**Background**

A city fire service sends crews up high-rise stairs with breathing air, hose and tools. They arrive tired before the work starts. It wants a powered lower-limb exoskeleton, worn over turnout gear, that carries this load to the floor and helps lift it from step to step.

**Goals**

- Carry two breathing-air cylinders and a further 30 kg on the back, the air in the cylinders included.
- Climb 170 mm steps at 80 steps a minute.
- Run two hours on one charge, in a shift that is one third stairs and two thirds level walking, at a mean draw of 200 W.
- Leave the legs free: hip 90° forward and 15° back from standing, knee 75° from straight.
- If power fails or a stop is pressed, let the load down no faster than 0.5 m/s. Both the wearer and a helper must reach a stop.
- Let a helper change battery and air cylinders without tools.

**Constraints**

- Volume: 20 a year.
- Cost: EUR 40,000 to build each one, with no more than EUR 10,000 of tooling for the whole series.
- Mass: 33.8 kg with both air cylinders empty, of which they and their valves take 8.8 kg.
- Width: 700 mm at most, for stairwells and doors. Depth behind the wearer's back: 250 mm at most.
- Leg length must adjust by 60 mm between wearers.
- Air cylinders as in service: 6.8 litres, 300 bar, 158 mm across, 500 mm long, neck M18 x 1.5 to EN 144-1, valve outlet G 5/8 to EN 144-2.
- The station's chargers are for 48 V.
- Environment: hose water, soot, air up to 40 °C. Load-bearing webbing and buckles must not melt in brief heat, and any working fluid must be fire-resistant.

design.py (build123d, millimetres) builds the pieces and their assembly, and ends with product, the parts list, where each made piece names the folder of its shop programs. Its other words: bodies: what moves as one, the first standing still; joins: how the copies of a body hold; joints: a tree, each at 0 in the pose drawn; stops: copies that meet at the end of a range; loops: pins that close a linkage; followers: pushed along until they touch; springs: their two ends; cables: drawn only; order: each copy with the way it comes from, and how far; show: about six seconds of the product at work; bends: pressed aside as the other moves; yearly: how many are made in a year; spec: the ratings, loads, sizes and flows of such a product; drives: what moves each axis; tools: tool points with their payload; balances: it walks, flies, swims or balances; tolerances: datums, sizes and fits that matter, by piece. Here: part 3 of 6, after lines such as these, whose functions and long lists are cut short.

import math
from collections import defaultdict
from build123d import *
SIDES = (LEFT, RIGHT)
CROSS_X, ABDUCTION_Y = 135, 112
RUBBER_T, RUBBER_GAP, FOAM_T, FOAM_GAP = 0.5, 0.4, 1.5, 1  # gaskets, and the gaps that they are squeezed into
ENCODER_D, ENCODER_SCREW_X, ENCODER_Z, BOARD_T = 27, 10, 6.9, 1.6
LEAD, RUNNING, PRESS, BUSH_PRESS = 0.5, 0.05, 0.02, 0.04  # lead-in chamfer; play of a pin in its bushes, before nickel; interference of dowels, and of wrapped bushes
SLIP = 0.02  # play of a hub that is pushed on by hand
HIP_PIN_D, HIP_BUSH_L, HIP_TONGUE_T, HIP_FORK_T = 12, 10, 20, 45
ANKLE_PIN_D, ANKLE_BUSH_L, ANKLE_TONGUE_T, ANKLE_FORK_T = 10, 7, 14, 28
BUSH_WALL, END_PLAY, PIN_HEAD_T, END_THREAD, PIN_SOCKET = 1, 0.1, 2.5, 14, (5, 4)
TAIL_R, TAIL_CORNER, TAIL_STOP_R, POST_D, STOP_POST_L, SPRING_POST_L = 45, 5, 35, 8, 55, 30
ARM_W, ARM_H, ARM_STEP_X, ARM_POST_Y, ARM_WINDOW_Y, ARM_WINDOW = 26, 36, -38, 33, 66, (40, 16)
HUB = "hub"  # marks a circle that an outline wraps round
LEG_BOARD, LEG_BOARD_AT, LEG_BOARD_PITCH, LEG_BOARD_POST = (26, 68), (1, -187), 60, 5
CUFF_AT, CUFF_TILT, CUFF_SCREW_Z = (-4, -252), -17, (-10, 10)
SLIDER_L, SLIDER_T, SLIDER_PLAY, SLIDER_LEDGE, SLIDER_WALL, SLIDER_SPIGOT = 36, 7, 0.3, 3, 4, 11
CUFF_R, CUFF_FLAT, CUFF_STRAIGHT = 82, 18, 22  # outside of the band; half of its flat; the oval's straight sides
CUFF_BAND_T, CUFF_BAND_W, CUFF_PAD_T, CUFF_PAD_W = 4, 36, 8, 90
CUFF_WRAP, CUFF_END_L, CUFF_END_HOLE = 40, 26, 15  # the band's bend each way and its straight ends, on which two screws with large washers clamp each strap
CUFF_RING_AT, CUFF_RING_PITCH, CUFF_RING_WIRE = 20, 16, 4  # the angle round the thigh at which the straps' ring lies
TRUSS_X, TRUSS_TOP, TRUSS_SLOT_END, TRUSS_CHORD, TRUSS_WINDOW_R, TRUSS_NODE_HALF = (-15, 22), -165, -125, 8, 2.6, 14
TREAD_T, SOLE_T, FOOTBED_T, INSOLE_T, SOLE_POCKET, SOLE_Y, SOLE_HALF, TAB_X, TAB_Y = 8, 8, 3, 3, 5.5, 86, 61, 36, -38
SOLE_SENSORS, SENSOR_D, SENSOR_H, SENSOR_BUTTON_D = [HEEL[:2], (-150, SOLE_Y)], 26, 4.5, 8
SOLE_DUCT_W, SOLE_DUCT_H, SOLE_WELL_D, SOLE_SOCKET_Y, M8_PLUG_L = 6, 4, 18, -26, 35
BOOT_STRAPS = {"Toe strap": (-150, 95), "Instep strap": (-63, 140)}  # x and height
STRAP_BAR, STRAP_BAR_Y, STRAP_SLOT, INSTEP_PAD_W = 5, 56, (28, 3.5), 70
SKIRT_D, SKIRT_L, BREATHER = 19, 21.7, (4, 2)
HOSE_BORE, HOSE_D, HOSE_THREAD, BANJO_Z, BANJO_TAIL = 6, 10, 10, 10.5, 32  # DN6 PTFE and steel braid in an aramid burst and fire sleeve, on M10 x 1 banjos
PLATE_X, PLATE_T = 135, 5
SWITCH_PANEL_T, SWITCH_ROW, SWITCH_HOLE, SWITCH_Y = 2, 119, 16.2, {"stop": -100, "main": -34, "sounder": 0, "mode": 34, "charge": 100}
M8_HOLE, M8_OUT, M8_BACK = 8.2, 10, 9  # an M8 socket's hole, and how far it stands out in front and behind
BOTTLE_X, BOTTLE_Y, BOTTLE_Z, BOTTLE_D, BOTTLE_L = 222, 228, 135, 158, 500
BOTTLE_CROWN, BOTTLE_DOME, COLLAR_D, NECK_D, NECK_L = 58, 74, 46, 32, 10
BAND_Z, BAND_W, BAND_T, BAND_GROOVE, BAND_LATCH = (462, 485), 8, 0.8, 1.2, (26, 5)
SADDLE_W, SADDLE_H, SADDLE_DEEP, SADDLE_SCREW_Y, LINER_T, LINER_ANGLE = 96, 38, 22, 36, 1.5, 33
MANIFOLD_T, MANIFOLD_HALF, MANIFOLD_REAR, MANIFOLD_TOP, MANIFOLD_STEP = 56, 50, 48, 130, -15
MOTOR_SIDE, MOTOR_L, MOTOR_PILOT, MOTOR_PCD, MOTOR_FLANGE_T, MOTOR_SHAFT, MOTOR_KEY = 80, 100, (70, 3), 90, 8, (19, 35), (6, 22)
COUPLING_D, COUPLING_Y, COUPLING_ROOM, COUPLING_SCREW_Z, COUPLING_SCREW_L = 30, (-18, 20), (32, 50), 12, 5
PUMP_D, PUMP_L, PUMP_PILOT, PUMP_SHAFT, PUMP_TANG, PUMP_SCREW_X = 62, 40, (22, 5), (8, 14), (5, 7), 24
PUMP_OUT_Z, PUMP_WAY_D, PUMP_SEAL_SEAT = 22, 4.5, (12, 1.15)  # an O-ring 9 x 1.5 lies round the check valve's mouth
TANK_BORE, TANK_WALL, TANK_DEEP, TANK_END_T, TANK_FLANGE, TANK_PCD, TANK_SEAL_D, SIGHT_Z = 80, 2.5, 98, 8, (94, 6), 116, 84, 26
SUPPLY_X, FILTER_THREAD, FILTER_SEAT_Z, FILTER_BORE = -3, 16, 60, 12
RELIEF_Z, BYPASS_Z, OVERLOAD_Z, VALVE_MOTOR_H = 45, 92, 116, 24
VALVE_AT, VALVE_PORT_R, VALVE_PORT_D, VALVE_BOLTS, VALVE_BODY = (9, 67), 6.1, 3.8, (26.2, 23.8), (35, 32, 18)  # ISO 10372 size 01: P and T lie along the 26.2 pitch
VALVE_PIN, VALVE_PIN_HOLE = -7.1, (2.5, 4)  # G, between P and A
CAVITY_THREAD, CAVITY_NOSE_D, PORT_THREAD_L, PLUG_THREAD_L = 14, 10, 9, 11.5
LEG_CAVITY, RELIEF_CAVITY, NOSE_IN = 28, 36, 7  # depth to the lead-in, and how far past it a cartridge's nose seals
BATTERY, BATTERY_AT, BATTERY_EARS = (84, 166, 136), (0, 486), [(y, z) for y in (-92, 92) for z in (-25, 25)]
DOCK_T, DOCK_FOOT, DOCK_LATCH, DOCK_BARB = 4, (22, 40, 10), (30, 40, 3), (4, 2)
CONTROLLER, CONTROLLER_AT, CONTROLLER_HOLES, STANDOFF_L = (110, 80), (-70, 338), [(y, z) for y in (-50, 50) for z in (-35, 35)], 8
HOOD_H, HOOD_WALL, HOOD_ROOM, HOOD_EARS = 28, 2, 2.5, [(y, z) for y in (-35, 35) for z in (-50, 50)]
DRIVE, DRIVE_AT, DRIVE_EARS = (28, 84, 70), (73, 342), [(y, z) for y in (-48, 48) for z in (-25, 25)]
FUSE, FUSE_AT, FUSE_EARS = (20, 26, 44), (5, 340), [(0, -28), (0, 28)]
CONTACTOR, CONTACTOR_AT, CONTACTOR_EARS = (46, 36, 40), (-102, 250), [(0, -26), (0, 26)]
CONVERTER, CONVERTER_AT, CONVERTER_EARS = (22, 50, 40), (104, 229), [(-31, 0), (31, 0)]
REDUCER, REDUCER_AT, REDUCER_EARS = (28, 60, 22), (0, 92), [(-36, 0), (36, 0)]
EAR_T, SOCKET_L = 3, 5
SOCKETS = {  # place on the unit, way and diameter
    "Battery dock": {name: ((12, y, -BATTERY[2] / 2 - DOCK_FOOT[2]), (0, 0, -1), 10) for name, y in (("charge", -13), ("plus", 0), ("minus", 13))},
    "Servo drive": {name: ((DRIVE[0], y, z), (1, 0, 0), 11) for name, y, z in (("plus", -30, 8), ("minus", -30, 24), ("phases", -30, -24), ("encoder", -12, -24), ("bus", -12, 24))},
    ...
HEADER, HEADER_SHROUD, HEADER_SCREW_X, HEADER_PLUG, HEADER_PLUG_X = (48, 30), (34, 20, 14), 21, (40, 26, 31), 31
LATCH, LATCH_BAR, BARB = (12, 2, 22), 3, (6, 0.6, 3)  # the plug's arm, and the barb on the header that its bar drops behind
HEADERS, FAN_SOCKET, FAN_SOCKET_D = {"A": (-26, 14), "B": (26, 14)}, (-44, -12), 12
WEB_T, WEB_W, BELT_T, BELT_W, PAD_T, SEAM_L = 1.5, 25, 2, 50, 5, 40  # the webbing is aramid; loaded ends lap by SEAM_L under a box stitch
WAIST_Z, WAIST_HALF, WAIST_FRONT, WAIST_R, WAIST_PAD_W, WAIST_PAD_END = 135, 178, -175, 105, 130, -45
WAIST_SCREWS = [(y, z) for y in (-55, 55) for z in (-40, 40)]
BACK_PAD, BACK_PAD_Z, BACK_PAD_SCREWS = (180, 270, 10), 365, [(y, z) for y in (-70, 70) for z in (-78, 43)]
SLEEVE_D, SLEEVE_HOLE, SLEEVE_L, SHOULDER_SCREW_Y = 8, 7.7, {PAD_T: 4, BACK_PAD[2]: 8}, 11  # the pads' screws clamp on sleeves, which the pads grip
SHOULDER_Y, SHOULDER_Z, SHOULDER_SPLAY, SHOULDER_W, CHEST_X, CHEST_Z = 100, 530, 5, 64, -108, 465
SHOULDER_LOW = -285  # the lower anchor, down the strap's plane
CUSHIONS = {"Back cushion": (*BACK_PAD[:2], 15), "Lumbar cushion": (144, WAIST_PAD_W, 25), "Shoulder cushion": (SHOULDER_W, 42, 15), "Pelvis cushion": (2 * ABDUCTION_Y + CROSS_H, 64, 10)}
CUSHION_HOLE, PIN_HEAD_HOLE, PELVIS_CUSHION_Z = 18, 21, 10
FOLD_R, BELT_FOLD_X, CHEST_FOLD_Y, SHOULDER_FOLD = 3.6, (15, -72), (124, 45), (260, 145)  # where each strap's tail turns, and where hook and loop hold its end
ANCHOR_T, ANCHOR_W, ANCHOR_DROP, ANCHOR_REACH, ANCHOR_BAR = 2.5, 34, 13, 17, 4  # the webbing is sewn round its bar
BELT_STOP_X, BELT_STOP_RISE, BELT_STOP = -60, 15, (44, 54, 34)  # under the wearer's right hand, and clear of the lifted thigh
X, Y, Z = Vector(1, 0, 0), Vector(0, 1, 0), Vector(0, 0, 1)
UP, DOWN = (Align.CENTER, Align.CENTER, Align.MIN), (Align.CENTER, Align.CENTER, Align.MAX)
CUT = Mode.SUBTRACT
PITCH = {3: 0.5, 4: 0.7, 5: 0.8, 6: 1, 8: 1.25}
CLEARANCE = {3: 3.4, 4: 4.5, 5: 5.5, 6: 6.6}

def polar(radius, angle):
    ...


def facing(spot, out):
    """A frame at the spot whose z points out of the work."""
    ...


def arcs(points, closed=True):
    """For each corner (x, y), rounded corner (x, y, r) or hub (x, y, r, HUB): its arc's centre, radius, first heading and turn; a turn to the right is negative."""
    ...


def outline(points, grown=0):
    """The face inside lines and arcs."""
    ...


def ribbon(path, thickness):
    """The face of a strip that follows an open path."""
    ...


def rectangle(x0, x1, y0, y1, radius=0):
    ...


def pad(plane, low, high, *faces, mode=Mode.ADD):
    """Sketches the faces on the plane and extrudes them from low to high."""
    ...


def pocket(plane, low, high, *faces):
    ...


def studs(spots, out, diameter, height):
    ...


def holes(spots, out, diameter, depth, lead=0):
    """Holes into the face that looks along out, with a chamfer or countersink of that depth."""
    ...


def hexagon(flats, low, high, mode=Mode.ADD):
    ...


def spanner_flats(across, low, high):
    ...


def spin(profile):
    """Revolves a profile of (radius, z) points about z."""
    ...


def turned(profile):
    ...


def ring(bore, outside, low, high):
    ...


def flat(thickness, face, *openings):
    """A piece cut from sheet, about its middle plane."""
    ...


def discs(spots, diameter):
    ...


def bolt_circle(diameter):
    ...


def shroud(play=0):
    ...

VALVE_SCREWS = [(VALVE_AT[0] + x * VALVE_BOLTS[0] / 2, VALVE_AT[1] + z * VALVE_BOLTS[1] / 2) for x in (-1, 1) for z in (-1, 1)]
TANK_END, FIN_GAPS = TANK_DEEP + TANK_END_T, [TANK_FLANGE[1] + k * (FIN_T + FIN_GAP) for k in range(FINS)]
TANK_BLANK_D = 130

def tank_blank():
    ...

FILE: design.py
def make_tank():
    half, flange_t = TANK_FLANGE[0] / 2, TANK_FLANGE[1]
    with BuildPart() as part:
        add(tank_blank())
        with BuildSketch():
            Circle(TANK_BLANK_D)
            add(rectangle(-half, half, -half, half, 6), mode=CUT)
        extrude(amount=flange_t, mode=CUT)
        holes([p + Z * flange_t for p in bolt_circle(TANK_PCD)], Z, CLEARANCE[4], flange_t)
        holes([(0, 0, TANK_END)], Z, 10.2, TANK_END_T)  # the bladder's neck
        holes([(0, SIGHT_Z, TANK_END)], Z, 12, TANK_END_T)  # M12 x 1.5
    return part.part


# ---------------------------------------------------------------- boards, bare

def bare_board(face, spots, diameter):
    with BuildPart() as part:
        pad(Plane.XY, 0, BOARD_T, face)
        holes([(x, y, BOARD_T) for x, y in spots], Z, diameter, BOARD_T)
    return part.part


def make_controller_board():
    return bare_board(rectangle(-CONTROLLER[0] / 2, CONTROLLER[0] / 2, -CONTROLLER[1] / 2, CONTROLLER[1] / 2), CONTROLLER_HOLES, 3.2)


def make_leg_board():
    return bare_board(rectangle(-LEG_BOARD[0] / 2, LEG_BOARD[0] / 2, -LEG_BOARD[1] / 2, LEG_BOARD[1] / 2), [(0, k * LEG_BOARD_PITCH / 2) for k in (-1, 1)], 3.2)


def make_encoder_board():
    return bare_board(Face(Wire.make_circle(ENCODER_D / 2)), [(k * ENCODER_SCREW_X, 0) for k in (-1, 1)], 2.2)


# ---------------------------------------------------------------- straps and pads: a path in the xy plane, the width along z

BAR_25, LOOP_25, BAR_50, LOOP_50 = 22.9, 3.6, 36.5, 5.1  # from a buckle's middle to its bars, and the radius of the webbing round them
PLATE_FRONT = PLATE_X - PLATE_T


BOOT_STRAP_X, BOOT_STRAP_R = STRAP_BAR_Y + 0.8, 26
LAP, BELT_LAP, LOOP_NECK = WEB_T + 0.1, BELT_T + 0.1, 15  # an end lies back on its strap, from so far behind the bar


def boot_strap(height):
    """One half: the loop round its bar in the sole plate, the way up to the buckle over the boot, and a tail of 80 to pull."""
    x, loop, neck = BOOT_STRAP_X, round(STRAP_BAR / math.sqrt(2) + WEB_T / 2, 1), 12
    path = [(x - LAP, neck + SEAM_L), (x - LAP, neck, 10), (STRAP_BAR_Y, -STRAP_BAR / 2, loop, HUB), (x, neck, 10), (x, height - LOOP_25, BOOT_STRAP_R),
            (BAR_25, height, -LOOP_25, HUB), (x + LAP, height + LOOP_25, BOOT_STRAP_R + 4), (x + LAP, height - 55)]
    return dict(path=path, thick=WEB_T, wide=WEB_W)


def instep_pad(height):
    inset = (WEB_T + PAD_T) / 2
    half = [(BOOT_STRAP_X - inset, height - 60), (BOOT_STRAP_X - inset, height - LOOP_25 - inset, BOOT_STRAP_R - inset)]
    return dict(path=[*half, *((-x, *rest) for x, *rest in half[::-1])], thick=PAD_T, wide=INSTEP_PAD_W, corner=20)


def cuff_path(radius, angle, straight):
    """Round the outer side of the thigh, which is -y, to that angle each way."""
    end = Vector(CUFF_FLAT, 0) + polar(radius, angle - 90) + polar(straight, angle)
    return [(-end.X, end.Y), (-CUFF_FLAT, 0, radius, HUB), (CUFF_FLAT, 0, radius, HUB), (end.X, end.Y)]


CUFF_PAD_R = CUFF_R - CUFF_BAND_T - CUFF_PAD_T / 2
CUFF_STRAP_R, CUFF_LOOP = CUFF_R - CUFF_BAND_T + BELT_T / 2, (CUFF_RING_WIRE + BELT_T) / 2
CUFF_RING = Pos(Vector(CUFF_FLAT, CUFF_STRAIGHT) + polar(CUFF_STRAP_R + CUFF_LOOP, CUFF_RING_AT)) * Rot(0, 0, CUFF_RING_AT + 90)
CUFF_BARS = [tuple((CUFF_RING * Pos(k * CUFF_RING_PITCH / 2, 0)).position)[:2] for k in (-1, 1)]
CUFF_LAP_R = CUFF_R + BELT_T / 2


def cuff_end(end):
    """A strap's path over the front (0) or the rear (-1) end of the band."""
    return [cuff_path(CUFF_LAP_R, CUFF_WRAP, 0.5)[end], (*cuff_path(CUFF_LAP_R, CUFF_WRAP, CUFF_END_L + 3)[end], 6)]


def cuff_screws(radius, end):
    """The two screws at that end of the band, and the way out there."""
    return [(*cuff_path(radius, CUFF_WRAP, CUFF_END_HOLE)[end], z) for z in CUFF_SCREW_Z], polar(1, (CUFF_WRAP if end else -CUFF_WRAP) - 90)


SHOULDER_END, SHOULDER_AIM = Vector(CHEST_X, -150), -42  # the pad's last bend, and its heading from there


def down_shoulder(distance, aside=0):
    """A point on the line of the shoulder strap's webbing, which lies on the outside of the pad."""
    return tuple(SHOULDER_END + polar(distance, SHOULDER_AIM) + polar((PAD_T + WEB_T) / 2 + aside, SHOULDER_AIM - 90))[:2]


def shoulder_lap(way):
    """The end that lies back on its strap, above or below the buckle."""
    neck = SHOULDER_BUCKLE + way * (BAR_25 + LOOP_NECK)
    return [(*down_shoulder(neck, LAP), 10), down_shoulder(neck + way * SEAM_L, LAP)]


SHOULDER_BUCKLE = 165
ANCHOR_LEVEL, ANCHOR_X = SHOULDER_LOW - ANCHOR_DROP, PLATE_FRONT - ANCHOR_REACH + ANCHOR_BAR / 2
SHOULDER_BEND = (ANCHOR_LEVEL + LAP / 2 - down_shoulder(0)[1]) / math.sin(math.radians(SHOULDER_AIM))
ANCHOR_LOOP = [(ANCHOR_X - 10 - SEAM_L, ANCHOR_LEVEL - LAP / 2), (ANCHOR_X - 10, ANCHOR_LEVEL - LAP / 2, 10), (ANCHOR_X, ANCHOR_LEVEL, 3.1, HUB), (ANCHOR_X - 10, ANCHOR_LEVEL + LAP / 2, 10)]
LINER_R = (BOTTLE_D + LINER_T) / 2
LINER_END = polar(LINER_R, 180 - LINER_ANGLE + 2) + polar(2, 90 - LINER_ANGLE + 2)
CHEST_WEB_X = CHEST_X - (PAD_T + WEB_T) / 2
BELT_Y = WAIST_HALF + (PAD_T + BELT_T) / 2
BELT_PATH = [(15, BELT_Y), (WAIST_FRONT, BELT_Y, 100), (WAIST_FRONT - LOOP_50, BAR_50, -LOOP_50, HUB), (WAIST_FRONT - BELT_LAP, BAR_50 + LOOP_NECK, 10)]
CHEST_PATH = [(CHEST_WEB_X, SHOULDER_Y + 28), (CHEST_WEB_X - LOOP_25, BAR_25, -LOOP_25, HUB), (CHEST_WEB_X - LAP, BAR_25 + LOOP_NECK, 10)]
STRAPS = {
    **{name: boot_strap(height) for name, (_, height) in BOOT_STRAPS.items()},
    "Instep pad": instep_pad(BOOT_STRAPS["Instep strap"][1]),
    "Cuff band": dict(path=cuff_path(CUFF_R - CUFF_BAND_T / 2, CUFF_WRAP, CUFF_END_L), thick=CUFF_BAND_T, wide=CUFF_BAND_W, corner=4, holes=[(0, CUFF_BAND_T / 2 - CUFF_R, 0)], hole=SLIDER_SPIGOT + 0.4),
    "Cuff pad": dict(path=cuff_path(CUFF_PAD_R, 90, CUFF_STRAIGHT), thick=CUFF_PAD_T, wide=CUFF_PAD_W, corner=28, holes=[(0, -CUFF_PAD_R, 0)], hole=18),
    "Cuff strap": dict(path=[*cuff_end(0), *((x, y, -CUFF_STRAP_R, HUB) for x, y in ((-CUFF_FLAT, 0), (-CUFF_FLAT, CUFF_STRAIGHT), (CUFF_FLAT, CUFF_STRAIGHT))), (*CUFF_BARS[1], CUFF_LOOP, HUB),
                             *((k * CUFF_FLAT, CUFF_STRAIGHT, CUFF_STRAP_R + BELT_LAP, HUB) for k in (1, -1)), (-CUFF_FLAT - CUFF_STRAP_R - BELT_LAP, 4)], thick=BELT_T, wide=BELT_W, holes=cuff_screws(CUFF_LAP_R, 0)[0], hole=4.2),
    "Cuff tab": dict(path=[*cuff_end(-1), (CUFF_FLAT, 0, CUFF_STRAP_R, HUB), (CUFF_FLAT, CUFF_STRAIGHT, CUFF_STRAP_R, HUB), (*CUFF_BARS[0], -CUFF_LOOP, HUB), (CUFF_FLAT + CUFF_STRAP_R + BELT_T + 0.3, -6)],
                     thick=BELT_T, wide=BELT_W, holes=cuff_screws(CUFF_LAP_R, -1)[0], hole=4.2),
    "Waist pad": dict(path=[(WAIST_PAD_END, -WAIST_HALF), (PLATE_FRONT - PAD_T / 2, -WAIST_HALF, WAIST_R), (PLATE_FRONT - PAD_T / 2, WAIST_HALF, WAIST_R), (WAIST_PAD_END, WAIST_HALF)], thick=PAD_T, wide=WAIST_PAD_W, corner=40,
                      holes=[(PLATE_FRONT - PAD_T / 2, y, z) for y, z in WAIST_SCREWS], hole=SLEEVE_HOLE),
    "Waist belt": dict(path=[*BELT_PATH, (WAIST_FRONT - BELT_LAP, BAR_50 + LOOP_NECK + SEAM_L)], thick=BELT_T, wide=BELT_W),
    # Its tail of 400 lets the belt out from 1,100 to 1,440; the shoulder webbing's gives 170 more, and the chest strap's 130
    "Adjusting belt": dict(path=[*BELT_PATH, (WAIST_FRONT - BELT_LAP, BELT_Y + BELT_LAP, 100 + BELT_LAP), (BELT_FOLD_X[0], BELT_Y + BELT_LAP + FOLD_R, FOLD_R, HUB), (BELT_FOLD_X[0] - 25, BELT_Y + 2 * BELT_LAP, 10),
                                 (BELT_FOLD_X[1], BELT_Y + 2 * BELT_LAP)], thick=BELT_T, wide=BELT_W),
    "Shoulder pad": dict(path=[(PLATE_FRONT - PAD_T / 2, -22), (PLATE_FRONT - PAD_T / 2, 58, 40), (15, 108, 110), (CHEST_X, 40, 95), (*tuple(SHOULDER_END)[:2], 90), tuple(SHOULDER_END + polar(105, SHOULDER_AIM))[:2]], thick=PAD_T, wide=SHOULDER_W, corner=14,
                         holes=[(PLATE_FRONT - PAD_T / 2, 0, k * SHOULDER_SCREW_Y) for k in (-1, 1)], hole=SLEEVE_HOLE),
    "Shoulder tab": dict(path=[down_shoulder(55), (*down_shoulder(SHOULDER_BUCKLE - BAR_25, LOOP_25), -LOOP_25, HUB), *shoulder_lap(-1)], thick=WEB_T, wide=WEB_W),
    "Shoulder webbing": dict(path=[*ANCHOR_LOOP, (*down_shoulder(SHOULDER_BEND), 30), (*down_shoulder(SHOULDER_BUCKLE + BAR_25, LOOP_25), LOOP_25, HUB), shoulder_lap(1)[0],
                                   (*down_shoulder(SHOULDER_FOLD[0], LAP + FOLD_R), -FOLD_R, HUB), down_shoulder(SHOULDER_FOLD[1], LAP + 2 * FOLD_R)], thick=WEB_T, wide=WEB_W),
    "Saddle liner": dict(path=[(LINER_END.X, LINER_END.Y), (0, 0, LINER_R, HUB), (LINER_END.X, -LINER_END.Y)], thick=LINER_T, wide=SADDLE_H),
    "Chest strap": dict(path=[*CHEST_PATH, (CHEST_WEB_X - LAP, BAR_25 + LOOP_NECK + SEAM_L)], thick=WEB_T, wide=WEB_W),
    "Adjusting chest strap": dict(path=[*CHEST_PATH, (CHEST_WEB_X - LAP - FOLD_R, CHEST_FOLD_Y[0], FOLD_R, HUB), (CHEST_WEB_X - 2 * LAP, CHEST_FOLD_Y[0] - 25, 10), (CHEST_WEB_X - 2 * LAP, CHEST_FOLD_Y[1])], thick=WEB_T, wide=WEB_W),
}


def strap(path, thick, wide, corner=0, holes=(), hole=0):
    bends = arcs(path, closed=False)
    with BuildPart() as part:
        with BuildSketch():
            add(ribbon(path, thick))
        extrude(amount=wide / 2, both=True)
        if corner:
            ends = [bends[k][0] + Z * (way * wide / 2) for k in (0, -1) for way in (-1, 1)]
            fillet([part.edges().sort_by(lambda edge: (edge.center() - end).length)[0] for end in ends], corner)
        for spot in holes:
            side = part.faces().filter_by(GeomType.PLANE).sort_by(lambda face: face.distance_to(Vector(spot)))[0]
            with Locations(facing(spot, side.normal_at())):
                Cylinder(hole / 2, thick, mode=CUT)
    return part.part


def make_cuff_band():
    with BuildPart() as part:
        add(strap(**STRAPS["Cuff band"]))
        for end in (0, -1):
            holes(*cuff_screws(CUFF_R, end), 4, CUFF_BAND_T)  # M4
    return part.part


def make_cuff_pad():
    return strap(**STRAPS["Cuff pad"])


def make_cuff_strap():
    return strap(**STRAPS["Cuff strap"])


def make_cuff_tab():
    return strap(**STRAPS["Cuff tab"])


def make_toe_strap():
    return strap(**STRAPS["Toe strap"])


def make_instep_strap():
    return strap(**STRAPS["Instep strap"])


def make_instep_pad():
    return strap(**STRAPS["Instep pad"])


def make_waist_pad():
    return strap(**STRAPS["Waist pad"])


def make_waist_belt():
    return strap(**STRAPS["Waist belt"])


def make_adjusting_belt():
    return strap(**STRAPS["Adjusting belt"])


def make_adjusting_chest_strap():
    return strap(**STRAPS["Adjusting chest strap"])

def make_shoulder_pad():
    return strap(**STRAPS["Shoulder pad"])


def make_shoulder_tab():
    return strap(**STRAPS["Shoulder tab"])


def make_shoulder_webbing():
    return strap(**STRAPS["Shoulder webbing"])


def make_chest_strap():
    return strap(**STRAPS["Chest strap"])


def make_saddle_liner():
    return strap(**STRAPS["Saddle liner"])


def make_back_pad():
    wide, high, thick = BACK_PAD
    with BuildPart() as part:
        with BuildSketch():
            RectangleRounded(wide, high, 25)
        extrude(amount=thick)
        holes([(y, z, thick) for y, z in BACK_PAD_SCREWS], Z, SLEEVE_HOLE, thick)
    return part.part


def cushion(piece, corner, *openings):
    wide, high, thick = CUSHIONS[piece]
    return flat(thick, rectangle(-wide / 2, wide / 2, -high / 2, high / 2, corner), *openings)


def make_back_cushion():
    return cushion("Back cushion", 25, *discs(BACK_PAD_SCREWS, CUSHION_HOLE))


def make_lumbar_cushion():
    return cushion("Lumbar cushion", 15, *discs(WAIST_SCREWS, CUSHION_HOLE))


def make_shoulder_cushion():
    return cushion("Shoulder cushion", 14, outline([(k * SHOULDER_SCREW_Y, 0, CUSHION_HOLE / 2, HUB) for k in (-1, 1)]))


def make_pelvis_cushion():
    return cushion("Pelvis cushion", 20, *discs([(side * ABDUCTION_Y, -PELVIS_CUSHION_Z) for side in SIDES], PIN_HEAD_HOLE))


# ---------------------------------------------------------------- standard parts

SOCKET = {3: 2.5, 4: 3, 5: 4, 6: 5}


def screw(standard, size, length):
    r, tip = size / 2, 0.6 * PITCH[size]
    shank = [(0, -length), (r - tip, -length), (r, tip - length)]
    with BuildPart() as part:
        if standard == "ISO4762":
            head, top = {3: 5.5, 4: 7, 5: 8.5, 6: 10}[size] / 2, size
            spin([*shank, (r, 0), (head, 0), (head, 0.9 * top), (head - 0.1 * top, top), (0, top)])
        elif standard == "ISO7380":
            head, top = {3: 5.7, 4: 7.6, 5: 9.5, 6: 10.5}[size] / 2, 0.55 * size
            spin([*shank, (r, 0), (head, 0), (head, 0.15 * top), (0.7 * head, top, 0.4 * size), (0, top)])
        else:
            head, top = 1.12 * size, 0
            spin([*shank, (r, r - head), (head, 0), (0, 0)])
        hexagon(SOCKET[size] if standard == "ISO4762" else {3: 2, 4: 2.5, 5: 3, 6: 4}[size], top - 0.36 * size, top, CUT)
    return part.part


def nut(size, flats, high, collar=0):
    with BuildPart() as part:
        hexagon(flats, 0, high)
        if collar:
            studs([(0, 0, high)], Z, 0.9 * flats, collar)
        holes([(0, 0, high + collar)], Z, size, high + collar)
    return part.part


def dowel(diameter, length):
    r = diameter / 2
    return turned([(0, 0), (r - 0.3, 0), (r, 0.8), (r, length - 0.8), (r - 0.3, length), (0, length)])


def set_screw(size, length):
    r, tip = size / 2, 0.75 * PITCH[size]
    with BuildPart() as part:
        spin([(0, -length), (r - tip, -length), (r, tip - length), (r, 0), (0, 0)])
        hexagon(size / 2, -0.6 * size, 0, CUT)
    return part.part


def bearing_ring(bore, outside, wide):
    return turned([(bore / 2, 0, 0.3), (outside / 2, 0, 0.3), (outside / 2, wide, 0.3), (bore / 2, wide, 0.3)])


def make_cuff_ring():
    """A welded loop of wire, with its two bars along z."""
    x, z = CUFF_RING_PITCH / 2, BELT_W / 2 + CUFF_RING_WIRE + 0.5
    with BuildPart() as part:
        with BuildLine(Plane.XZ) as wire:
            FilletPolyline((-x, -z), (x, -z), (x, z), (-x, z), radius=CUFF_RING_WIRE, close=True)
        with BuildSketch(Pos(x, 0, 0) * Plane.XY):
            Circle(CUFF_RING_WIRE / 2)
        sweep(path=wire.wire())
    return part.part


def make_webbing_anchor():
    """In the plane of its shoulder strap."""
    x, tip = PLATE_FRONT - ANCHOR_T / 2, PLATE_FRONT - ANCHOR_REACH
    with BuildPart() as part:
        pad(Plane.XY, -ANCHOR_W / 2, ANCHOR_W / 2, ribbon([(x, SHOULDER_LOW + 9), (x, ANCHOR_LEVEL, 1.5 * ANCHOR_T), (tip, ANCHOR_LEVEL)], ANCHOR_T))
        with Locations((tip + ANCHOR_BAR + 2, ANCHOR_LEVEL)):
            Box(4, ANCHOR_T, WEB_W + 1, mode=CUT)
        holes([(PLATE_FRONT, SHOULDER_LOW, 0)], X, CLEARANCE[5], ANCHOR_T)
    return part.part


def make_thumb_screw():
    return turned([(0, -10), (2, -10), (2.5, -9.5), (2.5, 0), (5, 0), (5, 7.5), (8, 7.5, 0.5), (8, 11.5, 0.5), (0, 11.5)])


def make_breather():
    r = (BREATHER[0] + 0.08) / 2  # sold oversize, to be pressed into a reamed hole
    return turned([(0, 0), (r, 0), (r, BREATHER[1]), (0, BREATHER[1])])


def flanged_bush(bore, length):
    r, seat, end = bore / 2, (bore + BUSH_PRESS) / 2 + BUSH_WALL, BUSH_WALL - length
    return turned([(r, end), (seat - 0.2, end), (seat, end + 0.6), (seat, 0), (r + 4, 0), (r + 4, BUSH_WALL), (r, BUSH_WALL, 0.9)])


def wrapped_bush(bore, length):
    return ring(bore, bore + 2 * BUSH_WALL + BUSH_PRESS, 0, length)


def o_ring(bore, cord):
    with BuildPart() as part:
        Torus((bore + cord) / 2, cord / 2)
    return part.part


def shoulder_screw(length):
    with BuildPart() as part:
        spin([(0, -11), (2.4, -11), (3, -10.4), (3, -2.6), (2.3, -2.6), (2.3, 0), (3.75, 0), (POST_D / 2, 0.25), (POST_D / 2, length), (6.5, length), (6.5, length + 5), (6, length + 5.5), (0, length + 5.5)])
        hexagon(4, length + 2.2, length + 5.5, CUT)
    return part.part


def screw_plug(size, length, collar, key):
    with BuildPart() as part:
        spin([(0, -length), (size / 2 - 0.8, -length), (size / 2, 0.8 - length), (size / 2, 0), (collar / 2, 0), (collar / 2, 2.6), (collar / 2 - 0.4, 3), (0, 3)])
        hexagon(key, 3 - key, 3, CUT)
    return part.part


def make_e_clip():
    with BuildPart() as part:
        with BuildSketch():
            Circle(6)
            Circle(3, mode=CUT)
            add(outline([(1.5, -2.6), (7, -3.6), (7, 3.6), (1.5, 2.6)]), mode=CUT)
        extrude(amount=0.7)
    return part.part


def make_board_screw():
    return turned([(0, -6.5), (0.2, -6.5), (1.1, -4.7), (1.1, 0), (2.1, 0), (2.1, 1.8, 0.8), (0, 1.8)])


def closed_band(points, thick, wide, lock):
    """A tie drawn tight round the points, with its lock at (x, y, length, height)."""
    with BuildPart() as part:
        with BuildSketch():
            add(outline(points, thick))
            add(outline(points), mode=CUT)
        extrude(amount=wide / 2, both=True)
        with Locations((lock[0], lock[1])):
            Box(lock[3], lock[2], wide + 1.6, align=(Align.MIN, Align.CENTER, Align.CENTER))
    return part.part


ARM_HOSE, ARM_LOOM = (4, ARM_H / 2 + HOSE_D / 2 + 0.3), (-4.5, ARM_H / 2 + 2.8)


def make_hip_tie():
    x, low, high = HIP_TONGUE_T / 2, ARM_WINDOW[1] / 2, ARM_H / 2
    return closed_band([(-x, low, 0.05, HUB), (x, low, 0.05, HUB), (x, high, 0.05, HUB), (*ARM_HOSE, HOSE_D / 2 + 0.3, HUB), (*ARM_LOOM, 2.8, HUB), (-x, high, 0.05, HUB)], 0.4, 4.6, (x + 0.2, (low + high) / 2, 7, 3.5))


def make_shank_tie():
    y = ANKLE_TONGUE_T / 2
    return closed_band([(0, -y, 0.05, HUB), (3, 0, 3, HUB), (0, y, 0.05, HUB), (-TRUSS_CHORD, y, 0.05, HUB), (-TRUSS_CHORD, -y, 0.05, HUB)], 1, 3.6, (5.6, 0, 4, 3.5))


def relief_tie(cable):
    """Drawn tight on a cable behind its grommet, it takes the pull."""
    with BuildPart() as part:
        with Locations((cable / 2, 0)):
            Box(3.5, 4, 2.5, align=(Align.MIN, Align.CENTER, Align.MIN))
        with Locations((cable / 2 + 1.4, 0)):
            Box(1.1, 2, 2.5, align=(Align.MIN, Align.CENTER, Align.MIN), mode=CUT)  # the pawl's room
        add(ring(cable - 0.4, cable + 1.6, 0, 2.5))
    return part.part


def make_bottle_band():
    x, y = PLATE_X - BOTTLE_X + BAND_GROOVE + 2, SADDLE_W / 2 - 1
    return closed_band([(0, 0, BOTTLE_D / 2, HUB), (x, y, 2, HUB), (x, -y, 2, HUB)], BAND_T, BAND_W, (BOTTLE_D / 2 + 0.3, 0, *BAND_LATCH))


# ---------------------------------------------------------------- bought units; z points away from the face that they stand on

def make_air_cylinder():
    r = BOTTLE_D / 2
    with BuildPart() as part:
        with BuildSketch(Plane.XZ):
            with BuildLine():
                Polyline((0, BOTTLE_L), (0, -NECK_L), (NECK_D / 2, -NECK_L), (NECK_D / 2, 0), (COLLAR_D / 2, 0), (COLLAR_D / 2, 6))
                Spline((COLLAR_D / 2, 6), (r, BOTTLE_DOME), tangents=((1, 0.35), (0, 1)))
                Line((r, BOTTLE_DOME), (r, BOTTLE_L - BOTTLE_CROWN))
                EllipticalCenterArc((0, BOTTLE_L - BOTTLE_CROWN), r, BOTTLE_CROWN)
            make_face()
        revolve(axis=Axis.Z)
        holes([(0, 0, -NECK_L)], -Z, 18, 26)  # M18 x 1.5, EN 144-1
    return part.part


AIR_OUT_Z, AIR_OUT_L, AIR_THREAD = -36, 15, (22.91, 1.814)  # G 5/8, EN 144-2


def make_air_valve():
    with BuildPart() as part:
        hexagon(30, -NECK_L - 10, -NECK_L)
        spin([(0, -66), (7, -66), (7, -58), (11, -58), (11, -52), (14, -50), (14, -NECK_L - 10), (9, -NECK_L - 10), (9, 12), (0, 12)])
        studs([(0, 0, AIR_OUT_Z)], -X, 29, 30)
        studs([(0, 0, AIR_OUT_Z)], X, 14, 22)
        studs([(22, 0, AIR_OUT_Z)], X, 34, 15)  # gauge
        holes([(37, 0, AIR_OUT_Z)], X, 28, 1.5)
        holes([(-30, 0, AIR_OUT_Z)], -X, AIR_THREAD[0], AIR_OUT_L)
    return part.part


def scalloped(diameter, low, high, scallops):
    with BuildSketch(Plane.XY.offset(low)) as sketch:
        Circle(diameter / 2)
        with PolarLocations(diameter / 2 + 2, scallops):
            Circle(4, mode=CUT)
    extrude(sketch.sketch, amount=high - low)


def make_air_handwheel():
    with BuildPart() as part:
        scalloped(46, -79, -66, 10)
        holes([(0, 0, -79)], -Z, 26, 4)
    return part.part


def make_air_coupling():
    with BuildPart() as part:
        scalloped(32, 0, 16, 8)
        studs([(0, 0, 0)], -Z, AIR_THREAD[0], AIR_OUT_L)
        studs([(0, 0, 16)], Z, 13, 18)
    return part.part


MOTOR_SOCKETS = {"phases": (8, MOTOR_SIDE / 2, 70), "encoder": (-8, MOTOR_SIDE / 2, 70)}


def make_motor_case():
    half, cut = MOTOR_SIDE / 2, 24
    with BuildPart() as part:
        pad(Plane.XY, 0, MOTOR_FLANGE_T, rectangle(-half, half, -half, half, 5))
        with BuildSketch(Plane.XY.offset(MOTOR_FLANGE_T)):
            Rectangle(MOTOR_SIDE, MOTOR_SIDE)
            chamfer(vertices(), cut)
        extrude(amount=MOTOR_L - 18 - MOTOR_FLANGE_T)
        studs([(0, 0, MOTOR_L - 18)], Z, 66, 18)  # encoder
        studs([(0, 0, 0)], -Z, MOTOR_PILOT[0] - 0.03, MOTOR_PILOT[1])
        studs(MOTOR_SOCKETS.values(), Y, 13, 10)
        holes([p + Z * MOTOR_FLANGE_T for p in bolt_circle(MOTOR_PCD)], Z, CLEARANCE[5], MOTOR_FLANGE_T)
        holes([(0, 0, -MOTOR_PILOT[1])], -Z, MOTOR_SHAFT[0] + 0.06, 63)
    return part.part


def plain_shaft(diameter, out, inside):
    spin([(0, -out), (diameter / 2 - LEAD, -out), (diameter / 2, LEAD - out), (diameter / 2, inside), (0, inside)])


def make_motor_shaft():
    (diameter, out), (key, length) = MOTOR_SHAFT, MOTOR_KEY
    with BuildPart() as part:
        plain_shaft(diameter - SLIP, out, 59.9)
        pad(Plane.XY, 1 - out, 1 + length - out, rectangle(-key / 2, key / 2, 0, diameter / 2 + 0.4 * key))
    return part.part


def make_pump_shaft():
    with BuildPart() as part:
        plain_shaft(*PUMP_SHAFT, 29.9)
        spanner_flats(PUMP_TANG[0], -PUMP_SHAFT[1], PUMP_TANG[1] - PUMP_SHAFT[1])
    return part.part


def make_coupling():
    """From the motor's end. It slides over the key until the shaft meets the bore's floor, and its set screw holds it there; the pump's tang floats in its slot."""
    length, (diameter, out), key, slot = COUPLING_Y[1] - COUPLING_Y[0], MOTOR_SHAFT, MOTOR_KEY[0], PUMP_TANG[0] / 2 + 0.03
    bore = out - MANIFOLD_T / 2 - COUPLING_Y[0]
    with BuildPart() as part:
        Cylinder(COUPLING_D / 2, length, align=UP)
        holes([(0, 0, 0)], -Z, diameter, bore, LEAD)
        holes([(COUPLING_D / 2, 0, COUPLING_SCREW_Z)], X, 5, COUPLING_D / 2)  # M5
        pocket(Plane.XY, 0, bore, rectangle(-key / 2, key / 2, 0, diameter / 2 + 0.5 * key))
        pocket(Plane.XY, length - PUMP_TANG[1], length, rectangle(-COUPLING_D, COUPLING_D, -slot, slot))
    return part.part


def make_pump_case():
    with BuildPart() as part:
        spin([(0, -PUMP_PILOT[1]), (PUMP_PILOT[0] / 2 - 0.02, -PUMP_PILOT[1]), (PUMP_PILOT[0] / 2 - 0.02, 0), (PUMP_D / 2, 0), (PUMP_D / 2, PUMP_L), (16, PUMP_L), (16, PUMP_L + 6), (0, PUMP_L + 6)])  # ends in the suction strainer
        holes([(k * PUMP_SCREW_X, 0, PUMP_L) for k in (-1, 1)], Z, CLEARANCE[5], PUMP_L)
        holes([(0, -PUMP_OUT_Z, 0)], -Z, 5, 12)
        holes([(0, 0, -PUMP_PILOT[1])], -Z, PUMP_SHAFT[0] + 0.06, 35)
    return part.part


def make_bladder():
    """From the tank's inner end face; its neck holds the gas valve. Its 225 cm3 at 1.5 bar fill the cylinders as the knees swing, and keep air out of them.

    Both knees fully bent give back 61 cm3: 2.4 bar, and 3.4 at 80 C. One knee at 60 degrees is pushed straight with 4 N m, 6 when hot.
    """
    r = TANK_BORE / 2 - 1.5
    return turned([(0, -50), (r, -50, 8), (r, 0, 8), (5, 0), (5, TANK_END_T + 6), (0, TANK_END_T + 6)])


def fitting(size, length, flats, high, above=(), below=()):
    """A threaded stud under a hexagon, with round steps (diameter, length) above and below."""
    with BuildPart() as part:
        hexagon(flats, 0, high)
        for out, start, steps in ((Z, high, above), (-Z, 0, [(size, length), *below])):
            for diameter, step_length in steps:
                studs([out * start], out, diameter, step_length)
                start += step_length
    return part.part


def make_level_window():
    return fitting(12, TANK_END_T, 16, 4, above=[(11, 1)])


def make_filter():
    """The oil enters its nose and leaves through the element."""
    seat, nose = MANIFOLD_TOP - FILTER_SEAT_Z, FILTER_BORE - 0.04
    with BuildPart() as part:
        add(screw_plug(FILTER_THREAD, PORT_THREAD_L, 21, 8))
        studs([(0, 0, -PORT_THREAD_L)], -Z, 10, seat - PORT_THREAD_L)
        studs([(0, 0, -seat)], -Z, nose, NOSE_IN)
    return part.part


def cartridge(cavity, *above):
    return fitting(CAVITY_THREAD, PORT_THREAD_L, 17, 7, above, below=[(CAVITY_NOSE_D - 0.04, cavity + NOSE_IN - PORT_THREAD_L)])


def make_relief_valve():
    return cartridge(RELIEF_CAVITY, (14, 14), (8, 7))


def make_overload_valve():
    return cartridge(LEG_CAVITY, (14, 14), (8, 7))


def make_bypass_valve():
    return cartridge(LEG_CAVITY, (26, 31), (12, 6))


def make_oil_thermometer():
    return fitting(HOSE_THREAD, 7, 13, 6, above=[(10, 14), (7, 8)])


def make_pressure_sensor():
    return fitting(8, 7, 12, 7, above=[(12, 20), (8, 10)])


def make_banjo():
    with BuildPart() as part:
        add(fitting(HOSE_THREAD, 7, 13, 5, above=[(15, 11)]))
        hexagon(14, 16, 21)
        studs([(0, 0, BANJO_Z)], X, 9, BANJO_TAIL)
        studs([(BANJO_TAIL, 0, BANJO_Z)], -X, 13, 20)  # ferrule
        holes([(0, 0, -7)], -Z, HOSE_BORE, 7 + BANJO_Z + 3.5)
        holes([(BANJO_TAIL, 0, BANJO_Z)], X, HOSE_BORE - 0.5, BANJO_TAIL)
        holes([(BANJO_TAIL, 0, BANJO_Z)], X, HOSE_D + 0.2, 14)
    return part.part


def make_sole_sensor():
    return turned([(0, 0), (SENSOR_D / 2, 0), (SENSOR_D / 2, SENSOR_H), (SENSOR_BUTTON_D / 2, SENSOR_H), (SENSOR_BUTTON_D / 2, SENSOR_H + FOAM_GAP), (0, SENSOR_H + FOAM_GAP)])


def make_sole_socket():
    return fitting(8, SOLE_T - SOLE_DUCT_H, 11, 3, above=[(8, 7)])  # M8 connector, IEC 61076-2-104


def make_m8_plug():
    return turned([(4, 4), (5, 4), (5, 14), (4.5, 14), (4.5, 26), (3, M8_PLUG_L), (0, M8_PLUG_L), (0, 10), (4, 10)])


def make_panel_socket():
    """From the panel's outer face. It goes in from behind, with its leads on."""
    with BuildPart() as part:
        hexagon(11, -SWITCH_PANEL_T - 3, -SWITCH_PANEL_T)
        studs([(0, 0, -SWITCH_PANEL_T - M8_BACK)], Z, 8, SWITCH_PANEL_T + M8_BACK + M8_OUT)  # M8 connector, IEC 61076-2-104
    return part.part


SEAL_HEIGHT = HOOD_H - HOOD_WALL - STANDOFF_L - BOARD_T  # from the board to the hood


def make_fan_socket():
    """From the board; its pins are soldered in."""
    return turned([(0, 0), (FAN_SOCKET_D / 2, 0), (FAN_SOCKET_D / 2, SEAL_HEIGHT), (4, SEAL_HEIGHT), (4, SEAL_HEIGHT + HOOD_WALL + M8_OUT), (0, SEAL_HEIGHT + HOOD_WALL + M8_OUT)])


def make_header():
    """From the board; its pins are soldered in, and two screws draw its flange seal against the hood, which takes the plug's push."""
    (wide, high), top = HEADER, SEAL_HEIGHT + HOOD_WALL + HEADER_SHROUD[2]
    with BuildPart() as part:
        pad(Plane.XY, 0, SEAL_HEIGHT, rectangle(-wide / 2, wide / 2, -high / 2, high / 2, 3))
        pad(Plane.XY, SEAL_HEIGHT, top, shroud())
        wall, catch = HEADER_SHROUD[1] / 2, HEADER_PLUG_X - STANDOFF_L - BOARD_T + LATCH_BAR + 0.1
        pad(Plane.YZ, -BARB[0] / 2, BARB[0] / 2, outline([(wall, catch), (wall + BARB[1], catch), (wall, catch + BARB[2])]))
        holes([(k * HEADER_SCREW_X, 0, SEAL_HEIGHT) for k in (-1, 1)], Z, 3, 8)
    return part.part


def make_header_plug():
    """From its mouth; a finger lifts the latch by its tab."""
    (wide, high, long), (arm, thick, reach), wall = HEADER_PLUG, LATCH, HEADER_SHROUD[1] / 2
    with BuildPart() as part:
        pad(Plane.XY, 0, long, rectangle(-wide / 2, wide / 2, -high / 2, high / 2, 5))
        pocket(Plane.XY, 0, HOOD_H + HEADER_SHROUD[2] - HEADER_PLUG_X, shroud())
        pocket(Plane.XY, 0, reach, rectangle(-arm / 2 - 1, arm / 2 + 1, wall - 1, high))
        pad(Plane.YZ, -arm / 2, arm / 2, rectangle(wall, wall + thick, 0, reach), rectangle(wall, high / 2 + 3, 0, thick))
        pocket(Plane.XY, LATCH_BAR, LATCH_BAR + BARB[2] + 1, rectangle(-BARB[0] / 2 - 0.3, BARB[0] / 2 + 0.3, wall, high))
    return part.part


def make_sounder():
    return turned([(0, -24), (7, -24), (7, -15), (8, -15), (8, 0), (9.5, 0), (9.5, 4, 1), (2, 4), (2, 2), (0, 2)])


def make_servo_valve():
    wide, high, thick = VALVE_BODY
    with BuildPart() as part:
        pad(Plane.XY, 0, thick, rectangle(-wide / 2, wide / 2, -high / 2, high / 2, 2))
        pad(Plane.XY, thick, thick + VALVE_MOTOR_H, rectangle(-8.5, 8.5, -high / 2, high / 2, 4))  # the spool's motor and its electronics
        studs([(0, 0, thick + VALVE_MOTOR_H)], Z, 8, 5)
        holes([(x - VALVE_AT[0], z - VALVE_AT[1], thick) for x, z in VALVE_SCREWS], Z, CLEARANCE[4], thick)
        holes([polar(VALVE_PORT_R, 90 * k) for k in range(4)], -Z, VALVE_PORT_D, 6)
        studs([(VALVE_PIN, VALVE_PIN, 0)], -Z, 2, 2.5)
    return part.part


def boxed(size, ears, sockets):
    """A unit on the back plate, x out from it, with screw ears and keyed sockets."""
    deep, wide, high = size
    with BuildPart() as part:
        pad(Plane.YZ, 0, deep, rectangle(-wide / 2, wide / 2, -high / 2, high / 2, 3))
        for y, z in ears:
            root = (math.copysign(wide / 2 - 4, y), z) if abs(y) > wide / 2 else (y, math.copysign(high / 2 - 4, z))
            pad(Plane.YZ, 0, EAR_T, outline([(y, z, 5, HUB), (*root, 5, HUB)]))
        holes([(EAR_T, y, z) for y, z in ears], X, CLEARANCE[4], EAR_T)
        for spot, out, diameter in sockets.values():
            studs([spot], out, diameter, SOCKET_L)
    return part.part


def dock_barbs(mode):
    """At the ends of the dock's foot and latch; they lie in the battery's recesses."""
    end = BATTERY[2] / 2
    for (deep, width, _), way in ((DOCK_FOOT, -1), (DOCK_LATCH, 1)):
        pad(Plane.YZ, deep - DOCK_BARB[0], deep, rectangle(-width / 2, width / 2, way * (end - DOCK_BARB[1]), way * end), mode=mode)


def make_battery_dock():
    _, wide, high = BATTERY
    with BuildPart() as part:
        add(boxed((DOCK_T, wide, high), BATTERY_EARS, {}))
        for (deep, width, thick), way in ((DOCK_FOOT, -1), (DOCK_LATCH, 1)):
            pad(Plane.YZ, 0, deep, rectangle(-width / 2, width / 2, way * high / 2, way * (high / 2 + thick)))
        dock_barbs(Mode.ADD)
        for spot, out, diameter in SOCKETS["Battery dock"].values():
            studs([spot], out, diameter, SOCKET_L)
    return part.part


def make_battery():
    deep, wide, high = BATTERY
    with BuildPart() as part:
        pad(Plane.YZ, DOCK_T, DOCK_T + deep, rectangle(-wide / 2, wide / 2, -high / 2, high / 2, 3))
        dock_barbs(CUT)
    return part.part


def make_servo_drive():
    with BuildPart() as part:
        add(boxed(DRIVE, DRIVE_EARS, SOCKETS["Servo drive"]))
        pad(Plane.YZ, DRIVE[0], DRIVE[0] + 10, *(rectangle(y, y + 2, -30, 30) for y in range(2, 40, 6)))  # fins
    return part.part


def make_fuse_holder():
    return boxed(FUSE, FUSE_EARS, SOCKETS["Fuse holder"])


def make_contactor():
    return boxed(CONTACTOR, CONTACTOR_EARS, SOCKETS["Contactor"])


def make_converter():
    return boxed(CONVERTER, CONVERTER_EARS, SOCKETS["Converter"])


def make_air_reducer():
    return boxed(REDUCER, REDUCER_EARS, SOCKETS["Air reducer"])


# ---------------------------------------------------------------- catalogue units: fan, switches, buckles, rod end, piston seal, charging socket

FAN_S = 92  # side of the square frame
FAN_T = 25  # depth of the frame
FAN_P = 82.5  # pitch of the four screw holes
FAN_HOLE = 4.3  # screw hole
FAN_FL = 4  # thickness of each of the two flanges
FAN_BORE = 88.2  # air duct's inner diameter
FAN_HUB = 37  # rotor hub's diameter
FAN_BLADES = 7  # blades
FAN_ARMS = 4  # struts that hold the motor
FAN_ARM = 3  # depth of the struts
FAN_WIRE = 1.4  # lead's outer diameter


def make_fan_frame():
    with BuildPart() as frame:
        with BuildSketch(Plane.XY, Plane.XY.offset(FAN_T - FAN_FL)):
            RectangleRounded(FAN_S, FAN_S, (FAN_S - FAN_P) * 0.42)
        extrude(amount=FAN_FL)
        with Locations((0, 0, FAN_T / 2)):
            Cylinder(FAN_S / 2 - 0.2, FAN_T)
            Cylinder(FAN_BORE / 2, FAN_T, mode=Mode.SUBTRACT)
        with Locations((0, 0, FAN_ARM / 2)):
            Cylinder(FAN_HUB / 2, FAN_ARM)  # motor's base, with the circuit board inside
        reach = (FAN_BORE + 1 - FAN_HUB) / 2 + 1
        for k in range(FAN_ARMS):
            with Locations(Location((0, 0, 0), (0, 0, 360 / FAN_ARMS * k - 90)) * Location((FAN_HUB / 2 - 1 + reach / 2, 0, FAN_ARM / 2))):
                Box(reach, 2 * FAN_WIRE + 1.4, FAN_ARM)
        with Locations(*[(x, y, FAN_T / 2) for x in (-FAN_P / 2, FAN_P / 2) for y in (-FAN_P / 2, FAN_P / 2)]):
            Cylinder(FAN_HOLE / 2, FAN_T, mode=Mode.SUBTRACT)
        with Locations((0, -FAN_HUB / 2 + 1 - FAN_S / 2, FAN_WIRE / 2)):
            Box(2 * FAN_WIRE + 0.1, FAN_S, FAN_WIRE + 0.1, mode=Mode.SUBTRACT)  # the leads' channel, out through the flange
    return frame.part


def make_fan_rotor():
    low, high = FAN_ARM + 0.4, FAN_T - 0.5
    tall, tip = high - low - 0.8, FAN_BORE / 2 - 0.012 * FAN_S - 0.1
    with BuildPart() as blade:
        for r, lean in ((FAN_HUB / 2 - 0.6, 48), (tip + 2, 28)):
            c, s = math.cos(math.radians(lean)), math.sin(math.radians(lean))
            half = tall / s / 2 * 0.94
            with BuildSketch(Plane((r, 0, (low + high) / 2), (0, c, s), (1, 0, 0))):
                with BuildLine():
                    ThreePointArc((-half, 0), (0, half * 0.14 + 0.5 + FAN_S / 150), (half, 0))
                    ThreePointArc((half, 0), (0, half * 0.14), (-half, 0))
                make_face()
        loft()
        with Locations((0, 0, (low + high) / 2)):
            Cylinder(tip, high - low, mode=Mode.INTERSECT)
    with BuildPart() as rotor:
        with Locations((0, 0, (low + high) / 2)):
            Cylinder(FAN_HUB / 2, high - low)
        fillet(rotor.edges().group_by(Axis.Z)[-1], FAN_HUB * 0.04)
        for k in range(FAN_BLADES):
            add(blade.part.rotate(Axis.Z, 360 / FAN_BLADES * k))
    return rotor.part


def make_fan_leads():
    start, end = -FAN_HUB / 2 + 0.9, -FAN_S / 2 - 12
    with BuildPart() as leads:
        with Locations(*[Location((x, (start + end) / 2, FAN_WIRE / 2), (90, 0, 0)) for x in (-FAN_WIRE / 2, FAN_WIRE / 2)]):
            Cylinder(FAN_WIRE / 2 - 0.02, start - end)
    return leads.part


EMERGENCY_STOP_D = 16  # threaded body in the hole
EMERGENCY_STOP_COLLAR = 20  # collar diameter
EMERGENCY_STOP_COLLAR_H = 5  # collar height
EMERGENCY_STOP_HEAD = 30  # mushroom head diameter
EMERGENCY_STOP_HEAD_H = 14  # head height
EMERGENCY_STOP_RISE = 27  # head's top above the panel
EMERGENCY_STOP_TRAVEL = 4  # travel to the latch
EMERGENCY_STOP_PANEL = 2  # panel thickness that it is drawn for
EMERGENCY_STOP_MAX_PANEL = 3.5  # thickest panel
EMERGENCY_STOP_NUT = 20  # fixing ring diameter
EMERGENCY_STOP_NUT_H = 4  # fixing ring height
EMERGENCY_STOP_DEEP = 28  # depth behind the panel's front, without solder tabs
EMERGENCY_STOP_BLOCK_W = 8.8  # width of one contact block
EMERGENCY_STOP_BLOCK_L = 17.8  # length of the contact blocks
EMERGENCY_STOP_BLOCKS = 2  # contact blocks side by side
EMERGENCY_STOP_TERM_W = 2.8  # solder tab's width
EMERGENCY_STOP_TERM_T = 0.5  # solder tab's thickness
EMERGENCY_STOP_TERM_L = 6  # solder tab's length


def make_emergency_stop_body():
    with BuildPart() as body:
        Cylinder(EMERGENCY_STOP_COLLAR / 2, EMERGENCY_STOP_COLLAR_H, align=(Align.CENTER, Align.CENTER, Align.MIN))
        fillet(body.edges().group_by(Axis.Z)[-1], 1.2)
        Cylinder(EMERGENCY_STOP_D / 2, EMERGENCY_STOP_MAX_PANEL + EMERGENCY_STOP_NUT_H + 2, rotation=(180, 0, 0), align=(Align.CENTER, Align.CENTER, Align.MIN))
        with Locations((0, 0, EMERGENCY_STOP_COLLAR_H)):
            Cylinder(0.41 * EMERGENCY_STOP_D + 0.15, 2 * EMERGENCY_STOP_TRAVEL + 2, mode=Mode.SUBTRACT)  # the head's stem slides here
    return body.part


def make_emergency_stop_head():
    with BuildPart() as head:
        with Locations((0, 0, EMERGENCY_STOP_RISE - EMERGENCY_STOP_HEAD_H / 2)):
            Cylinder(EMERGENCY_STOP_HEAD / 2, EMERGENCY_STOP_HEAD_H)
        fillet(head.edges().group_by(Axis.Z)[-1], 0.5 * EMERGENCY_STOP_HEAD_H)
        fillet(head.edges().group_by(Axis.Z)[0], 1.5)
        with Locations((0, 0, EMERGENCY_STOP_COLLAR_H - 0.8)):
            Cylinder(0.41 * EMERGENCY_STOP_D, EMERGENCY_STOP_RISE - EMERGENCY_STOP_COLLAR_H - 2, align=(Align.CENTER, Align.CENTER, Align.MIN))
        with BuildSketch(Plane.XY.offset(EMERGENCY_STOP_RISE)):  # arrows that show the way to turn
            for a in (0, 120, 240):
                SlotArc(CenterArc((0, 0), 0.19 * EMERGENCY_STOP_HEAD, a, 60), 0.035 * EMERGENCY_STOP_HEAD)
                with Locations(Location((0.19 * EMERGENCY_STOP_HEAD * math.cos(math.radians(a)), 0.19 * EMERGENCY_STOP_HEAD * math.sin(math.radians(a)), 0), (0, 0, a + 30))):
                    RegularPolygon(0.07 * EMERGENCY_STOP_HEAD, 3)
        extrude(amount=-0.7, mode=Mode.SUBTRACT)
    return head.part


def make_emergency_stop_nut():
    with BuildPart() as nut:
        with Locations((0, 0, -EMERGENCY_STOP_PANEL - EMERGENCY_STOP_NUT_H / 2)):
            Cylinder(EMERGENCY_STOP_NUT / 2, EMERGENCY_STOP_NUT_H)
            with PolarLocations(EMERGENCY_STOP_NUT / 2, 12):
                Cylinder(0.05 * EMERGENCY_STOP_NUT, EMERGENCY_STOP_NUT_H, mode=Mode.SUBTRACT)
            Cylinder(EMERGENCY_STOP_D / 2, EMERGENCY_STOP_NUT_H, mode=Mode.SUBTRACT)
    return nut.part


def make_emergency_stop_contacts():
    top = -EMERGENCY_STOP_MAX_PANEL - EMERGENCY_STOP_NUT_H - 2
    with BuildPart() as contacts:
        with Locations((0, 0, top - 3)):
            Box(EMERGENCY_STOP_COLLAR, EMERGENCY_STOP_COLLAR, 6)  # coupling on the body's end
        fillet(contacts.edges().filter_by(Axis.Z), 2)
        with Locations((0, 0, (top - 6 - EMERGENCY_STOP_DEEP) / 2)):
            with GridLocations(EMERGENCY_STOP_BLOCK_W, 0, EMERGENCY_STOP_BLOCKS, 1):
                Box(EMERGENCY_STOP_BLOCK_W - 0.3, EMERGENCY_STOP_BLOCK_L, EMERGENCY_STOP_DEEP + top - 6)
        with Locations((0, 0, -EMERGENCY_STOP_DEEP - EMERGENCY_STOP_TERM_L / 2)):
            with GridLocations(EMERGENCY_STOP_BLOCK_W, EMERGENCY_STOP_BLOCK_L - 1.6 * EMERGENCY_STOP_TERM_W, EMERGENCY_STOP_BLOCKS, 2):
                Box(EMERGENCY_STOP_TERM_W, EMERGENCY_STOP_TERM_T, EMERGENCY_STOP_TERM_L)
    return contacts.part


def make_belt_stop_case():
    """From its face; a spring clip on its back grips the belt, and a collar, open above and below for the fingers, keeps door frames and rails off the head."""
    wide, high, deep = BELT_STOP
    top, low, inside = high / 2 - BELT_STOP_RISE, -high / 2 - BELT_STOP_RISE, -deep - 0.9 * BELT_T
    with BuildPart() as part:
        pad(Plane.XY, -deep, 0, rectangle(-wide / 2, wide / 2, -high / 2, high / 2, 6))
        pad(Plane.YZ, -12, 12, outline([(top, -deep), (top - 1.5, -deep), (top - 1.5, inside), (low, inside), (low, inside - 1.5), (top, inside - 1.5, 2)]))
        with BuildSketch():
            Circle(wide / 2 - 1)
            Circle(wide / 2 - 4, mode=CUT)
            Rectangle(EMERGENCY_STOP_COLLAR, high, mode=CUT)
        extrude(amount=EMERGENCY_STOP_RISE + 2)
        add(make_emergency_stop_body())
        studs([(-wide / 2, 0, 8 - deep)], -X, 8, 8)  # gland
    return part.part


PANEL_PUSH_BUTTON_BARREL = 16  # barrel thread, major diameter
PANEL_PUSH_BUTTON_HEAD = 18  # head diameter
PANEL_PUSH_BUTTON_HEAD_H = 2  # head height
PANEL_PUSH_BUTTON_BUTTON = 12  # button diameter
PANEL_PUSH_BUTTON_RAISE = 0.3  # how far the button stands above the head
PANEL_PUSH_BUTTON_TRAVEL = 2.5  # button travel
PANEL_PUSH_BUTTON_THREAD_L = 15  # threaded length behind the panel's front
PANEL_PUSH_BUTTON_DEPTH = 26  # depth behind the panel's front, without the tabs
PANEL_PUSH_BUTTON_TABS = [[-4.0, 0], [0, 0], [4.0, 0], [0, -4.0], [0, 4.0]]  # tabs' places, x and y
PANEL_PUSH_BUTTON_TAB_L = 7  # tab length
PANEL_PUSH_BUTTON_NUT = 18  # nut across flats
PANEL_PUSH_BUTTON_PANEL = 2  # panel thickness for which the nut is drawn
PANEL_PUSH_BUTTON_RING = [14.4]  # diameter of the light ring, on lit sizes

def make_panel_push_button_body():
    with BuildPart() as body:
        with Locations((0, 0, PANEL_PUSH_BUTTON_HEAD_H / 2)):
            Cylinder(PANEL_PUSH_BUTTON_HEAD / 2, PANEL_PUSH_BUTTON_HEAD_H)
        chamfer(body.edges().sort_by(Axis.Z)[-1], 0.8)
        with Locations((0, 0, -PANEL_PUSH_BUTTON_THREAD_L / 2)):
            Cylinder(PANEL_PUSH_BUTTON_BARREL / 2, PANEL_PUSH_BUTTON_THREAD_L)
        with Locations((0, 0, -PANEL_PUSH_BUTTON_DEPTH / 2)):
            Cylinder(PANEL_PUSH_BUTTON_BARREL / 2 - 1, PANEL_PUSH_BUTTON_DEPTH)  # plastic switch block
        with Locations(*[(x, y, -PANEL_PUSH_BUTTON_DEPTH - PANEL_PUSH_BUTTON_TAB_L / 2) for x, y in PANEL_PUSH_BUTTON_TABS]):
            Box(0.5, 2.8, PANEL_PUSH_BUTTON_TAB_L)
        with Locations(*[Location((x, y, -PANEL_PUSH_BUTTON_DEPTH - PANEL_PUSH_BUTTON_TAB_L + 2), (0, 90, 0)) for x, y in PANEL_PUSH_BUTTON_TABS]):
            Cylinder(0.6, 1, mode=Mode.SUBTRACT)
        for ring in PANEL_PUSH_BUTTON_RING:  # light ring round the button
            with Locations((0, 0, PANEL_PUSH_BUTTON_HEAD_H)):
                Cylinder(ring / 2, 0.5, mode=Mode.SUBTRACT)
        with Locations((0, 0, PANEL_PUSH_BUTTON_HEAD_H - 2.6 - PANEL_PUSH_BUTTON_TRAVEL)):
            Cylinder(PANEL_PUSH_BUTTON_BUTTON / 2 + 0.1, 9, align=(Align.CENTER, Align.CENTER, Align.MIN), mode=Mode.SUBTRACT)
    return body.part


def make_panel_push_button_button():
    with BuildPart() as button:
        with Locations((0, 0, PANEL_PUSH_BUTTON_HEAD_H - 2.5)):
            Cylinder(PANEL_PUSH_BUTTON_BUTTON / 2, 2.5 + PANEL_PUSH_BUTTON_RAISE, align=(Align.CENTER, Align.CENTER, Align.MIN))
        fillet(button.edges().sort_by(Axis.Z)[-1], 0.25)
    return button.part


def make_panel_push_button_nut():
    with BuildPart() as nut:
        with BuildSketch(Plane.XY.offset(-PANEL_PUSH_BUTTON_PANEL)):
            RegularPolygon(PANEL_PUSH_BUTTON_NUT / 2, 6, major_radius=False)
            Circle(PANEL_PUSH_BUTTON_BARREL / 2 + 0.04, mode=Mode.SUBTRACT)
        extrude(amount=-3)
    return nut.part


# By the strap's width: width, thickness, length closed, socket's length, strap slot, strap bar, wall over the prongs, closed mouth
BUCKLES = {25: (31, 8, 49, 31, 3.5, 3.2, 1.4, 6), 50: (57, 10, 78, 51, 4.6, 5, 1.8, 9)}
